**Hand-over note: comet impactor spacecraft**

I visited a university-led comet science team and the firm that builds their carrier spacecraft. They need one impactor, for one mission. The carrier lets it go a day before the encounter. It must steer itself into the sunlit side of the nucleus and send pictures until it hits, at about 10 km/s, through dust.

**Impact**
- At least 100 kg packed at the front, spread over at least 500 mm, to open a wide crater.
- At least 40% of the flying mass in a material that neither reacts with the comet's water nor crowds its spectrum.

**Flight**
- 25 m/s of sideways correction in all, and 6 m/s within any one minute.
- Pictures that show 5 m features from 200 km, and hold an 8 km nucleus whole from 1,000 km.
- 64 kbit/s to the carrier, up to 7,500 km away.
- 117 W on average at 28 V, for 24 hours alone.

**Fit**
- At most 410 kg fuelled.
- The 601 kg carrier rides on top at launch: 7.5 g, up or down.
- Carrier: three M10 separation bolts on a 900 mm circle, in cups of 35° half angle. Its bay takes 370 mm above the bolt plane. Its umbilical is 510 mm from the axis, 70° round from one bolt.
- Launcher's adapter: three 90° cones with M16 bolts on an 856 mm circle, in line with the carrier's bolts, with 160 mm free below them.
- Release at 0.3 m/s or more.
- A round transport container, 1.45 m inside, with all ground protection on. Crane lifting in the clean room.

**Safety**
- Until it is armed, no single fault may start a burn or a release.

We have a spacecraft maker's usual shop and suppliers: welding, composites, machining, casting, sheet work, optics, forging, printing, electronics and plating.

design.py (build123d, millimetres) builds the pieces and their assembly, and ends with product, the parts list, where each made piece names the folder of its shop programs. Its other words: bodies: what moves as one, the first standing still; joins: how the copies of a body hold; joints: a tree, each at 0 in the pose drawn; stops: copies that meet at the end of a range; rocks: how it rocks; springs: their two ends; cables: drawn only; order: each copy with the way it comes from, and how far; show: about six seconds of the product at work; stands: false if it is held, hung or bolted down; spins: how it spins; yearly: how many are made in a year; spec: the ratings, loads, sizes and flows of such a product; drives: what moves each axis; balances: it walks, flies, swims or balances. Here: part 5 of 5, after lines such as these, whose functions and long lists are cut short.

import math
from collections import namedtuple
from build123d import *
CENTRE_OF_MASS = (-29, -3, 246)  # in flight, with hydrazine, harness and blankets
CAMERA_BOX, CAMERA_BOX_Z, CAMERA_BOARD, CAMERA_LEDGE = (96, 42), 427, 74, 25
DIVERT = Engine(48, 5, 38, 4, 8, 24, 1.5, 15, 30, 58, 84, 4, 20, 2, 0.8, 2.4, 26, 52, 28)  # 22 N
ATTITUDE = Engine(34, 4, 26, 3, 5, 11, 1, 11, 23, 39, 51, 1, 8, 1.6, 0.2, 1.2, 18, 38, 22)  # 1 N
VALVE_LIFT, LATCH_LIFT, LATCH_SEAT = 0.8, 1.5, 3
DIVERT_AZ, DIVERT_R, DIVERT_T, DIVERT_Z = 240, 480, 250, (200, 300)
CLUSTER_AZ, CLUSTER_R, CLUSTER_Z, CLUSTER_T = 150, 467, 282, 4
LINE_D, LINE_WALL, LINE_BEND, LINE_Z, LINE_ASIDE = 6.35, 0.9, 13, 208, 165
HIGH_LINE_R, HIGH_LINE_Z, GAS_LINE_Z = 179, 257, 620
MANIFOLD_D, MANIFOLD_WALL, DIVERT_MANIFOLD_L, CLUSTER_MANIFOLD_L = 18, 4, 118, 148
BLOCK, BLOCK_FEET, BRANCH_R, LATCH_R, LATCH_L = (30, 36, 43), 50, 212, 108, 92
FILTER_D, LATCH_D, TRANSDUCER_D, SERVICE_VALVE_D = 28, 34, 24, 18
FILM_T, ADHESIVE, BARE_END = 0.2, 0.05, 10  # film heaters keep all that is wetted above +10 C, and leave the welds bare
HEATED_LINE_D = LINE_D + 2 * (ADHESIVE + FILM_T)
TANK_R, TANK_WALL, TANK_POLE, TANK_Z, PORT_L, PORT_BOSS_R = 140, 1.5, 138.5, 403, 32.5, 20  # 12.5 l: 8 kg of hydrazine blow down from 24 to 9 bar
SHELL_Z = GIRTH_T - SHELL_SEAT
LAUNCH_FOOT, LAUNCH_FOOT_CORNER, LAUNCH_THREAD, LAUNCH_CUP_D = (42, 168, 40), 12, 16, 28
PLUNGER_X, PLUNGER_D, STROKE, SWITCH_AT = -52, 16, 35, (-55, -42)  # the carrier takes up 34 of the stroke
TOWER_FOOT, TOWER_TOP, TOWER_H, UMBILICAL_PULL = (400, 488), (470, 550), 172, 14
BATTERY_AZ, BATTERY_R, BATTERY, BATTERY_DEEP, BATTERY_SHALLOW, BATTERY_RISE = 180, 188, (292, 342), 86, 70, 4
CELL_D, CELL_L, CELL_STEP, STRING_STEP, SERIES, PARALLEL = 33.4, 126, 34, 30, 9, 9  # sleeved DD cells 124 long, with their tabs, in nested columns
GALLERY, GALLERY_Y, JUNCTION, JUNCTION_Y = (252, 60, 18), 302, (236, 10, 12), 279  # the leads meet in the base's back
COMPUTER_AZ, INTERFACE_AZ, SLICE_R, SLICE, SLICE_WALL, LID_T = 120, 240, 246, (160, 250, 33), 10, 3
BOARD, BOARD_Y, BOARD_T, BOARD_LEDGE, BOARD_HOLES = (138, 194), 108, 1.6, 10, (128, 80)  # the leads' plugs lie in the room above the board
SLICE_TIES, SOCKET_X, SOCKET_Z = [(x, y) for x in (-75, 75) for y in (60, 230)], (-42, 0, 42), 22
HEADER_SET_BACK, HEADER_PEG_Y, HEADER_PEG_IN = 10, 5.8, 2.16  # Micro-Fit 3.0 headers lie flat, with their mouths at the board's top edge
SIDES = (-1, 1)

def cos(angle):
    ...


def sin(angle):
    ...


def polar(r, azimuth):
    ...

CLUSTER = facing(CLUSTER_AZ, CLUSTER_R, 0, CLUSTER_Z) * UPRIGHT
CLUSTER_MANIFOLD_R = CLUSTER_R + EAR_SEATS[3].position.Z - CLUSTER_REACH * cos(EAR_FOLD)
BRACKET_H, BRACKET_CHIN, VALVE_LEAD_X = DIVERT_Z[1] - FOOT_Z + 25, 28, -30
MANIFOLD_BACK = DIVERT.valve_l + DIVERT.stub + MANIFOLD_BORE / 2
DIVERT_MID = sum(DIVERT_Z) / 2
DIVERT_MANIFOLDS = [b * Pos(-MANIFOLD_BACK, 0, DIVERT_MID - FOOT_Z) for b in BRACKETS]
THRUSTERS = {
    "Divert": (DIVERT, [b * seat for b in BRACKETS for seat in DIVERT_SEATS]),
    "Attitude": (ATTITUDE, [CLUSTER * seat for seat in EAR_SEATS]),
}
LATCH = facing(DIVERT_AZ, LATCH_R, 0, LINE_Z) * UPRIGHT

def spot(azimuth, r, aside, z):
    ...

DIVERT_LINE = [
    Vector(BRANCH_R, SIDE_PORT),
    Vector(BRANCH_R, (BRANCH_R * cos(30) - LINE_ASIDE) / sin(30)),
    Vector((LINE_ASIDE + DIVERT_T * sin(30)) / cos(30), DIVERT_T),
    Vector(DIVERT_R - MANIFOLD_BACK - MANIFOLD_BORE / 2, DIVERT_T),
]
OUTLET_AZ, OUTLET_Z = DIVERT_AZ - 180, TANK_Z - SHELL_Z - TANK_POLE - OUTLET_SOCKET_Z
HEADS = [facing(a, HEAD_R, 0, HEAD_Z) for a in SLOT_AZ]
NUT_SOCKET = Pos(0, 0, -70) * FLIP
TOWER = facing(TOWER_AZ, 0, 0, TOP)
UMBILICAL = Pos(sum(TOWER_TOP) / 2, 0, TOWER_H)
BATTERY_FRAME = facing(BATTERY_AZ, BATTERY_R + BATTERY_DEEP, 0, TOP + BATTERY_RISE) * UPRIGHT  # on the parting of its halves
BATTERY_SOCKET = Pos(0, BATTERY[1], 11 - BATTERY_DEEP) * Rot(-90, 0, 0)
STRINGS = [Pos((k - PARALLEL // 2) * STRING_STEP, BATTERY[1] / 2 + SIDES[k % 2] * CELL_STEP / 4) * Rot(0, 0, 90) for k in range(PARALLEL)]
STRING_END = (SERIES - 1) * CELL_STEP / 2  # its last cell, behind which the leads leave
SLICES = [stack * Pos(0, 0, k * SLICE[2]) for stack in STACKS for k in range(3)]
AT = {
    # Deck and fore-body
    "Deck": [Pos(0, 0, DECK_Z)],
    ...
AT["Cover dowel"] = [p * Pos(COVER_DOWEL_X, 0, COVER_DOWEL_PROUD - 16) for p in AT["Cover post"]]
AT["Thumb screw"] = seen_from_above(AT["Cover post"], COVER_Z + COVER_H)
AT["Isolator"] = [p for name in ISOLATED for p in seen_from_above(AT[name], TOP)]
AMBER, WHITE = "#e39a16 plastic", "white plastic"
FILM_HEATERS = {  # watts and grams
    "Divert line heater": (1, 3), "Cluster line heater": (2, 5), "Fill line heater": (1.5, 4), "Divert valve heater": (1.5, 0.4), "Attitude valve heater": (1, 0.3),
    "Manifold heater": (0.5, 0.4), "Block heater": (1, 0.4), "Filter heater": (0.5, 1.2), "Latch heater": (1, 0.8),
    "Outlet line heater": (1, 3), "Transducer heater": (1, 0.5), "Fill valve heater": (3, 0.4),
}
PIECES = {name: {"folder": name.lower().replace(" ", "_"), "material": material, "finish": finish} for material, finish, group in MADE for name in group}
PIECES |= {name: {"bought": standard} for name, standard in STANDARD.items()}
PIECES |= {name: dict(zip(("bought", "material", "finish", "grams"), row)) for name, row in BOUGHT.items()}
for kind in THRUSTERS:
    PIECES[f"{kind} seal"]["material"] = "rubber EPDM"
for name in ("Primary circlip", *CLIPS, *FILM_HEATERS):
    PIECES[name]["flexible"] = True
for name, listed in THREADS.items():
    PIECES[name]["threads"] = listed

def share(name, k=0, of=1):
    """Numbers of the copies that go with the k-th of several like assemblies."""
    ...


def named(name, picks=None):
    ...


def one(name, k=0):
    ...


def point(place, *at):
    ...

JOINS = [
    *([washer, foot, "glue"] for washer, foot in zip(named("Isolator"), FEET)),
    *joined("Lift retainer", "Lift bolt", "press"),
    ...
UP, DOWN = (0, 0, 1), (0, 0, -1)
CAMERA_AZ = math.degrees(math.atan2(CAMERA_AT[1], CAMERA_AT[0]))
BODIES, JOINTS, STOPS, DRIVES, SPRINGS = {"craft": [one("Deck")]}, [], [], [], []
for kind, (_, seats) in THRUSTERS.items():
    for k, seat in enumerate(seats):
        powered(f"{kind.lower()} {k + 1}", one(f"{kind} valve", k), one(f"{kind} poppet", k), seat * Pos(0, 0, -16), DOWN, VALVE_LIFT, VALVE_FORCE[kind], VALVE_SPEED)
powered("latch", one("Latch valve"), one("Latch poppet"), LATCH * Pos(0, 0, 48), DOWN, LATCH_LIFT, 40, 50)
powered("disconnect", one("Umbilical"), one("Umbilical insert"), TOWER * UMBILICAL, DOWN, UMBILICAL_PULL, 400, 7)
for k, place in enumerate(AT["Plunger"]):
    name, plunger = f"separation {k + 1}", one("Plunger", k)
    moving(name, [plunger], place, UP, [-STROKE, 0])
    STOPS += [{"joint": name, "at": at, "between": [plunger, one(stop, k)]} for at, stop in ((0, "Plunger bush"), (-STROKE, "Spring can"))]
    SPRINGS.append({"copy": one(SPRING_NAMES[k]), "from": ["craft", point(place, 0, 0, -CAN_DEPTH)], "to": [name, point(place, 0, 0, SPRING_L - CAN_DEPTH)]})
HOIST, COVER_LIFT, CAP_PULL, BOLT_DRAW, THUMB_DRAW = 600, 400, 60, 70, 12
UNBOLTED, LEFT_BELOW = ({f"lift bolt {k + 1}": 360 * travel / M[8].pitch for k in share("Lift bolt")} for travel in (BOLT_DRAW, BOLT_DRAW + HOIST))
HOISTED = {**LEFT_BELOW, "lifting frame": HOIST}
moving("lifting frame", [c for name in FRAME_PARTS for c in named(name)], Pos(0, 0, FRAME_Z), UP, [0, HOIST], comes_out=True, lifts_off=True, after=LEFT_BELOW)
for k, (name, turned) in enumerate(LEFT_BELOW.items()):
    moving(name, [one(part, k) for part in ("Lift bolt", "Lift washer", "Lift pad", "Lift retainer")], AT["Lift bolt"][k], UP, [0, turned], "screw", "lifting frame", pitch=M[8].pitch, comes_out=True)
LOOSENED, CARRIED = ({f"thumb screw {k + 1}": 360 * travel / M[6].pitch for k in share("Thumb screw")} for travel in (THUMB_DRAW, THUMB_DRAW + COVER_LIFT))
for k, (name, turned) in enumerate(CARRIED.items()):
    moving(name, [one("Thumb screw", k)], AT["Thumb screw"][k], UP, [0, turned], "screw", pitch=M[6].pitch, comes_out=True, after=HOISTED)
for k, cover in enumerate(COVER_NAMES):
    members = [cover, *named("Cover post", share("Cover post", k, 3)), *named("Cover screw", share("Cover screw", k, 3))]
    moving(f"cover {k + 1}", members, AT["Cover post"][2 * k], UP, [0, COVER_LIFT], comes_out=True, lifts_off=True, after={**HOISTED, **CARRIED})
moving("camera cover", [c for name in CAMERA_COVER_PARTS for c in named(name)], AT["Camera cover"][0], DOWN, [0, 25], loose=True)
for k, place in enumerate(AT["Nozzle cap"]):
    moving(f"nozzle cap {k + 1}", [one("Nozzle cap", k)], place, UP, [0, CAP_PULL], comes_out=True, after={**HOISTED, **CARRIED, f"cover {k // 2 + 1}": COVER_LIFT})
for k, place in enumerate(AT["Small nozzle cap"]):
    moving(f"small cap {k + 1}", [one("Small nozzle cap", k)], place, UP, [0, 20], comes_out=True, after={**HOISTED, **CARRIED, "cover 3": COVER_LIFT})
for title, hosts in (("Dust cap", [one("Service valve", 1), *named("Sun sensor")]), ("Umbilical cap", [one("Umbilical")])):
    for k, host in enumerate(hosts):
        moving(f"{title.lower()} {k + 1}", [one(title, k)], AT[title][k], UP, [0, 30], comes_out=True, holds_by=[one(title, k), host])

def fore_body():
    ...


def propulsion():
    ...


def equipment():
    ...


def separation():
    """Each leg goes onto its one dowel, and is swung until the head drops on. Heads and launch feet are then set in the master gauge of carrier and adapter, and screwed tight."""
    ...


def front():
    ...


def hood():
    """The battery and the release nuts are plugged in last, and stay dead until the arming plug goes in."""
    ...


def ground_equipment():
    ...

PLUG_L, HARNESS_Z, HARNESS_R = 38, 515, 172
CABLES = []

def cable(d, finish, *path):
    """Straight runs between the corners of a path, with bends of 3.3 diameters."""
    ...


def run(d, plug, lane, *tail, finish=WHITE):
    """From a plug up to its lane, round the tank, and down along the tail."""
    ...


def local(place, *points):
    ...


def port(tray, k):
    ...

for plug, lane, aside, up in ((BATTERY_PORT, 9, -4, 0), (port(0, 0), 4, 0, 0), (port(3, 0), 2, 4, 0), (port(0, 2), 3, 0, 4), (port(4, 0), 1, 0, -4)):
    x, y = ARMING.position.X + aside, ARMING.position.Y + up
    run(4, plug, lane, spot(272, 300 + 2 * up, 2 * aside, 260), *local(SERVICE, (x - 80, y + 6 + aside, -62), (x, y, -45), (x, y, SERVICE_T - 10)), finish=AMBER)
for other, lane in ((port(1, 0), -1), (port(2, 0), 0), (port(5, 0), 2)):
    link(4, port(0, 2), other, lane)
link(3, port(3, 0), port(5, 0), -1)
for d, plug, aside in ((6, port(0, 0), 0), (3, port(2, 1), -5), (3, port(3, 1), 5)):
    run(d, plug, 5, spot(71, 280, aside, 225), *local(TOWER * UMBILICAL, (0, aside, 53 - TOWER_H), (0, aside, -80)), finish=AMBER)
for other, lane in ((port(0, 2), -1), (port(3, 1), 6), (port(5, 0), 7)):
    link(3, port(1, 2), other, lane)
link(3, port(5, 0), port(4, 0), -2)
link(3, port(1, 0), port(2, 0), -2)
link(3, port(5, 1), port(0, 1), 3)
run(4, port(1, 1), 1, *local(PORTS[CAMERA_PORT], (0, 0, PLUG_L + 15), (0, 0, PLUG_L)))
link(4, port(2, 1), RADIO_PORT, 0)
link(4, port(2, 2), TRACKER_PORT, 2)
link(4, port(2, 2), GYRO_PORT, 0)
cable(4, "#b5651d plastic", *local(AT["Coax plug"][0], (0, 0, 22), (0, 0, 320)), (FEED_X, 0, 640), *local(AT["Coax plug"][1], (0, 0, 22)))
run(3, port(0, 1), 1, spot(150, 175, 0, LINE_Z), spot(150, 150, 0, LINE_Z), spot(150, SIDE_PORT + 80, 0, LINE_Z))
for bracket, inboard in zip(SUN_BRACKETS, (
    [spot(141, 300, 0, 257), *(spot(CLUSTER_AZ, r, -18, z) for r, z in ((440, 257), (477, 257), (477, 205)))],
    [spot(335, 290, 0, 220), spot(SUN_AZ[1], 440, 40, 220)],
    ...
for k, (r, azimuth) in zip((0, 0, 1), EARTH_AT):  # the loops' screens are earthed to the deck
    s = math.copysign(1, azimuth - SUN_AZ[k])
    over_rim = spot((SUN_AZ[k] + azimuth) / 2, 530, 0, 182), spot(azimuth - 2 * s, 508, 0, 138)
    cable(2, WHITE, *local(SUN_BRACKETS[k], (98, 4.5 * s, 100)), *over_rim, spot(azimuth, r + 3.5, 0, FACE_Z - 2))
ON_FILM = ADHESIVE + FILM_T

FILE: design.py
for k, seat in enumerate(THRUSTERS["Divert"][1]):
    s, z = SIDES[k // 2], DIVERT_Z[k % 2]
    trunk = [spot(DIVERT_AZ + s * 60, r, -s * LINE_ASIDE, 345) for r in (250, 385)] + [spot(DIVERT_AZ, 372, s * 274, 345)]
    valve_r, heater_r = DIVERT_R + VALVE_LEAD_X, DIVERT_R + DIVERT.barrier + 12
    aside = s * (DIVERT_T + 38)
    run(3, port(4, 1), 1, *trunk, spot(DIVERT_AZ, valve_r, aside, z + 25), spot(DIVERT_AZ, valve_r, aside, z), spot(DIVERT_AZ, valve_r, s * (DIVERT_T + DIVERT.valve_d / 2), z), finish="black rubber")
    run(2, port(5, 1), 2, *trunk, spot(DIVERT_AZ, valve_r, aside, z + 25), spot(DIVERT_AZ, heater_r, aside, z + 25), spot(DIVERT_AZ, heater_r, s * DIVERT_T, z + 32), spot(DIVERT_AZ, heater_r, s * DIVERT_T, z + DIVERT.d / 2 + 3.5), finish="black rubber")
for seat in THRUSTERS["Attitude"][1]:
    aside, z = (CLUSTER.inverse() * seat).position.X, seat.position.Z
    trunk = [spot(143, 320, 0, 335), *(spot(CLUSTER_AZ, r, math.copysign(y, aside), 335) for r, y in ((358, 20), (400, 28))), spot(CLUSTER_AZ, 412, math.copysign(62, aside), z)]
    run(2, port(4, 2), 5, *trunk, *local(seat, (0, 26, -22), (0, ATTITUDE.valve_d / 2, -22)))
    run(2, port(5, 1), 6, *trunk, *local(seat, (0, 26, -22), (0, 26, 8), (0, 17, 18), (0, 17, 30), (0, ATTITUDE.d / 2 + 3.5, 30)))
    run(2, port(5, 1), 6, *trunk, *local(seat, (0, 26, -30), (0, ATTITUDE.valve_d / 2 + ON_FILM, -30)))
run(2, port(5, 1), 0, spot(212, 175, 0, 300), spot(212, 140, 0, 302), Vector(0, 0, TANK_Z - SHELL_Z) + Vector(*polar((TANK_R + 0.5) * cos(32), 212), -(TANK_R + 0.5) * sin(32)))
run(2, port(5, 1), 0, *local(BATTERY_FRAME, (-60, 180, -BATTERY_DEEP - 16), (-60, 180, -BATTERY_DEEP - 0.5)))
on_line, on_manifold = HEATED_LINE_D / 2, MANIFOLD_D / 2 + ON_FILM
for line, manifold in zip(AT["Divert line"], DIVERT_MANIFOLDS):
    run(2, port(5, 1), 0, *(p + Vector(0, 0, on_line) for p in local(line, DIVERT_LINE[1] + (DIVERT_LINE[2] - DIVERT_LINE[1]) / 10)))
    cable(3, WHITE, *local(manifold, (-24, 0, LINE_Z - DIVERT_MID + on_line), (-24, 0, 0), (-on_manifold, 0, 0)))
    for s, z in zip(SIDES, DIVERT_Z):
        x = MANIFOLD_BACK - DIVERT.valve_l + 8
        cable(3, WHITE, *local(manifold, (on_manifold, 0, 4 * s), (x, 0, 4 * s), (x, 0, z - DIVERT_MID - s * (DIVERT.valve_d / 2 + ON_FILM))))
run(2, port(5, 1), 0, spot(BATTERY_AZ, HIGH_LINE_R, 70, HIGH_LINE_Z + on_line))
for s in SIDES:
    trunk = [spot(143, 320, 0, 335), *(spot(CLUSTER_AZ, r, s * 18, 335) for r in (358, CLUSTER_MANIFOLD_R))]
    run(2, port(5, 1), 6, *trunk, spot(CLUSTER_AZ, CLUSTER_MANIFOLD_R, s * 18, CLUSTER_Z + on_manifold))
run(2, port(5, 1), 0, spot(DIVERT_AZ + 90, 200, 0, LINE_Z + on_line))
under_tank = spot(30, 182, 0, 232)
run(2, port(5, 1), 0, under_tank, *local(AT["Block heater"][0], (-12, 10, 9), (-12, 10, FILM_T)))
run(2, port(5, 1), 0, under_tank, *(spot(OUTLET_AZ, 50, 0, z) for z in (232, LINE_Z + on_line)))
run(2, port(5, 1), 0, spot(161, 175, 0, LINE_Z), *local(AT["Transducer heater"][0], (35, 0, 72), (35, 0, 5), (TRANSDUCER_D / 2 + ON_FILM, 0, 5)))
run(2, port(5, 1), 0, spot(325, 300, 0, 240), *local(AT["Fill valve heater"][0], (45, 32, -40), (45, 25, 5), (25, 0, 5), (SERVICE_VALVE_D / 2 + ON_FILM, 0, 5)))
run(2, port(5, 1), 0, *local(AT["Block heater"][1], (0, 0, 10), (0, 0, FILM_T)))
for name, d in (("Filter heater", FILTER_D), ("Latch heater", LATCH_D)):
    run(2, port(5, 1), 0, spot(268, 185, 0, 232), *local(AT[name][0], (45, 0, 5), (d / 2 + ON_FILM, 0, 5)))
run(3, port(5, 2), 0, spot(268, 185, 0, 232), *local(LATCH, (45, 0, LATCH_L / 2), (LATCH_D / 2, 0, LATCH_L / 2)))
run(3, port(5, 2), 6, spot(71, 262, 0, 240), *local(TOWER * UMBILICAL, (-60, 0, -105), (-45, 0, -50), (-22, 0, -50)))

# Release nuts and separation switches
for head, down in zip(HEADS, (spot(338, 300, 0, 255), spot(98, 310, 0, 255), spot(262, 320, 0, 255))):
    side = math.copysign(1, (head.inverse() * Pos(down)).position.Y)
    approach = local(head, (-70, side * 150, -80), (20, side * 85, -121), (20, side * 20, -121))  # round the leg's post, and over the launch foot
    run(3, port(3, 2), 4, down, *approach, *local(head, (0, 0, -121)), *local(head * NUT_SOCKET, (0, 0, PLUG_L)), finish=AMBER)
    run(3, port(4, 0), 7, down, *approach, *local(head, (*SWITCH_AT, -121), (*SWITCH_AT, -28)))

# Inside the boxes
HEADER_Y, CAMERA_HEADER_X = BOARD_Y + BOARD[1] / 2 - HEADER_SET_BACK, -22
for tray in SLICES:
    for x in SOCKET_X:
        top, mouth = SLICE[1] - SLICE_WALL, BOARD_LEDGE + BOARD_T + 3.7
        cable(2.5, WHITE, *local(tray, (x, top, SOCKET_Z), (x, top - 5, SOCKET_Z), (x, top - 20, mouth), (x, HEADER_Y + 4, mouth)))
cable(2.5, WHITE, *local(AT["Camera box"][0], (10 - CAMERA_BOX[0] / 2, 0, 15), (CAMERA_HEADER_X, 0, 15), (CAMERA_HEADER_X, 0, CAMERA_LEDGE)))
for s, finish in zip(SIDES, ("red plastic", "black plastic")):
    (_, top, z), jacks = BATTERY_SOCKET.position, JUNCTION_Y + JUNCTION[1] / 2
    cable(2, finish, *local(BATTERY_FRAME, (3 * s, top - 10, z), (3 * s, top - 18, z), (12 * s, jacks + 15, z), (12 * s, jacks, z)))
    for x, y, _ in (point(string, STRING_END, 2 * s) for string in STRINGS):
        cable(1.5, finish, *local(BATTERY_FRAME, (x, y, -CELL_L / 2), (x, y, z), (0.94 * x, jacks, z)))


DIVERT_BURN, ATTITUDE_PULSE = ({f"{kind} {k + 1}": VALVE_LIFT for k in range(4)} for kind in ("divert", "attitude"))
PLUNGERS = [f"separation {k + 1}" for k in share("Plunger")]

product = {
    "name": "Deep Impact comet impactor",
    "yearly": 1,
    "pieces": PIECES,  # the outer thermal blankets are left out, and so are the launcher's adapter, which takes the three launch feet, and the arming plug, which goes in there
    "bodies": BODIES,
    "joins": JOINS,
    "joints": JOINTS,
    "stops": STOPS,
    "springs": SPRINGS,
    "drives": DRIVES,
    "cables": CABLES,
    "balances": True,
    "stands": False,
    "spins": {"axis": UP, "at": CENTRE_OF_MASS},
    "rocks": {"axis": (*polar(1, CAMERA_AZ + 90), 0), "centre": CENTRE_OF_MASS, "range": [-90, 90]},
    "order": fore_body() + propulsion() + equipment() + separation() + front() + hood() + ground_equipment(),
    "show": [
        {"move": UNBOLTED, "seconds": 0.5},
        {"move": {**HOISTED, "camera cover": 25}, "seconds": 0.6},
        {"move": LOOSENED, "seconds": 0.2},
        {"move": {**CARRIED, **{f"cover {k + 1}": COVER_LIFT for k in range(3)}}, "seconds": 0.5},
        {"move": {joint["name"]: joint["range"][1] for joint in JOINTS if " cap " in joint["name"]}, "seconds": 0.3},
        {"move": {name: 1 - STROKE for name in PLUNGERS}, "seconds": 0.6},
        {"move": {"disconnect": UMBILICAL_PULL, "latch": LATCH_LIFT}, "seconds": 0.4},
        {"move": {name: 0 for name in PLUNGERS}, "seconds": 0.3},
        {"move": {**ATTITUDE_PULSE, "spin": 180, "rock": 30}, "seconds": 1.5},
        {"move": {**dict.fromkeys(ATTITUDE_PULSE, 0), "spin": 360, "rock": -75}, "seconds": 1.5},
        {"move": DIVERT_BURN, "seconds": 0.4},
        {"move": dict.fromkeys(DIVERT_BURN, 0), "seconds": 0.4},
    ],
    "spec": {
        "grams": 364000 + 16000,  # dry, and an estimate for the red covers and the lifting frame
        "mates": [[foot, f"M{LAUNCH_THREAD}"] for foot in named("Launch foot")],
        "volts": 28,
        "watts": 117,
        "run_hours": 24,
        "loads": [{"in": one("Tank half"), "bar": 24}, *({"on": eye, "newtons": 1250, "way": UP} for eye in named("Eye bolt")),
                  *({"on": copy, "newtons": 15000, "way": way} for name, way in (("Cone seat", DOWN), ("Release nut", UP)) for copy in named(name))],  # the carrier's 601 kg at 7.5 g
        # The heaters' own temperatures; a chamber is at 800 C for the seconds of a burn
        "hot": {**dict.fromkeys(named("Divert heater") + named("Attitude heater"), 120), **{copy: 30 for name in ("Tank heater", "Battery heater", *FILM_HEATERS) for copy in named(name)}},
        "flows": [
            {"of": "hydrazine", "bar": 24, "in": point(AT["Tank outlet"][0], 0, 0, 5), "out": point(seats[0], 0, 0, e.length - 3), "bore": e.bore,
             "open": {"latch": LATCH_LIFT, f"{kind.lower()} 1": VALVE_LIFT}, "shut": {"latch": 0, f"{kind.lower()} 1": 0}}
            for kind, (e, seats) in THRUSTERS.items()
        ],
    },
}
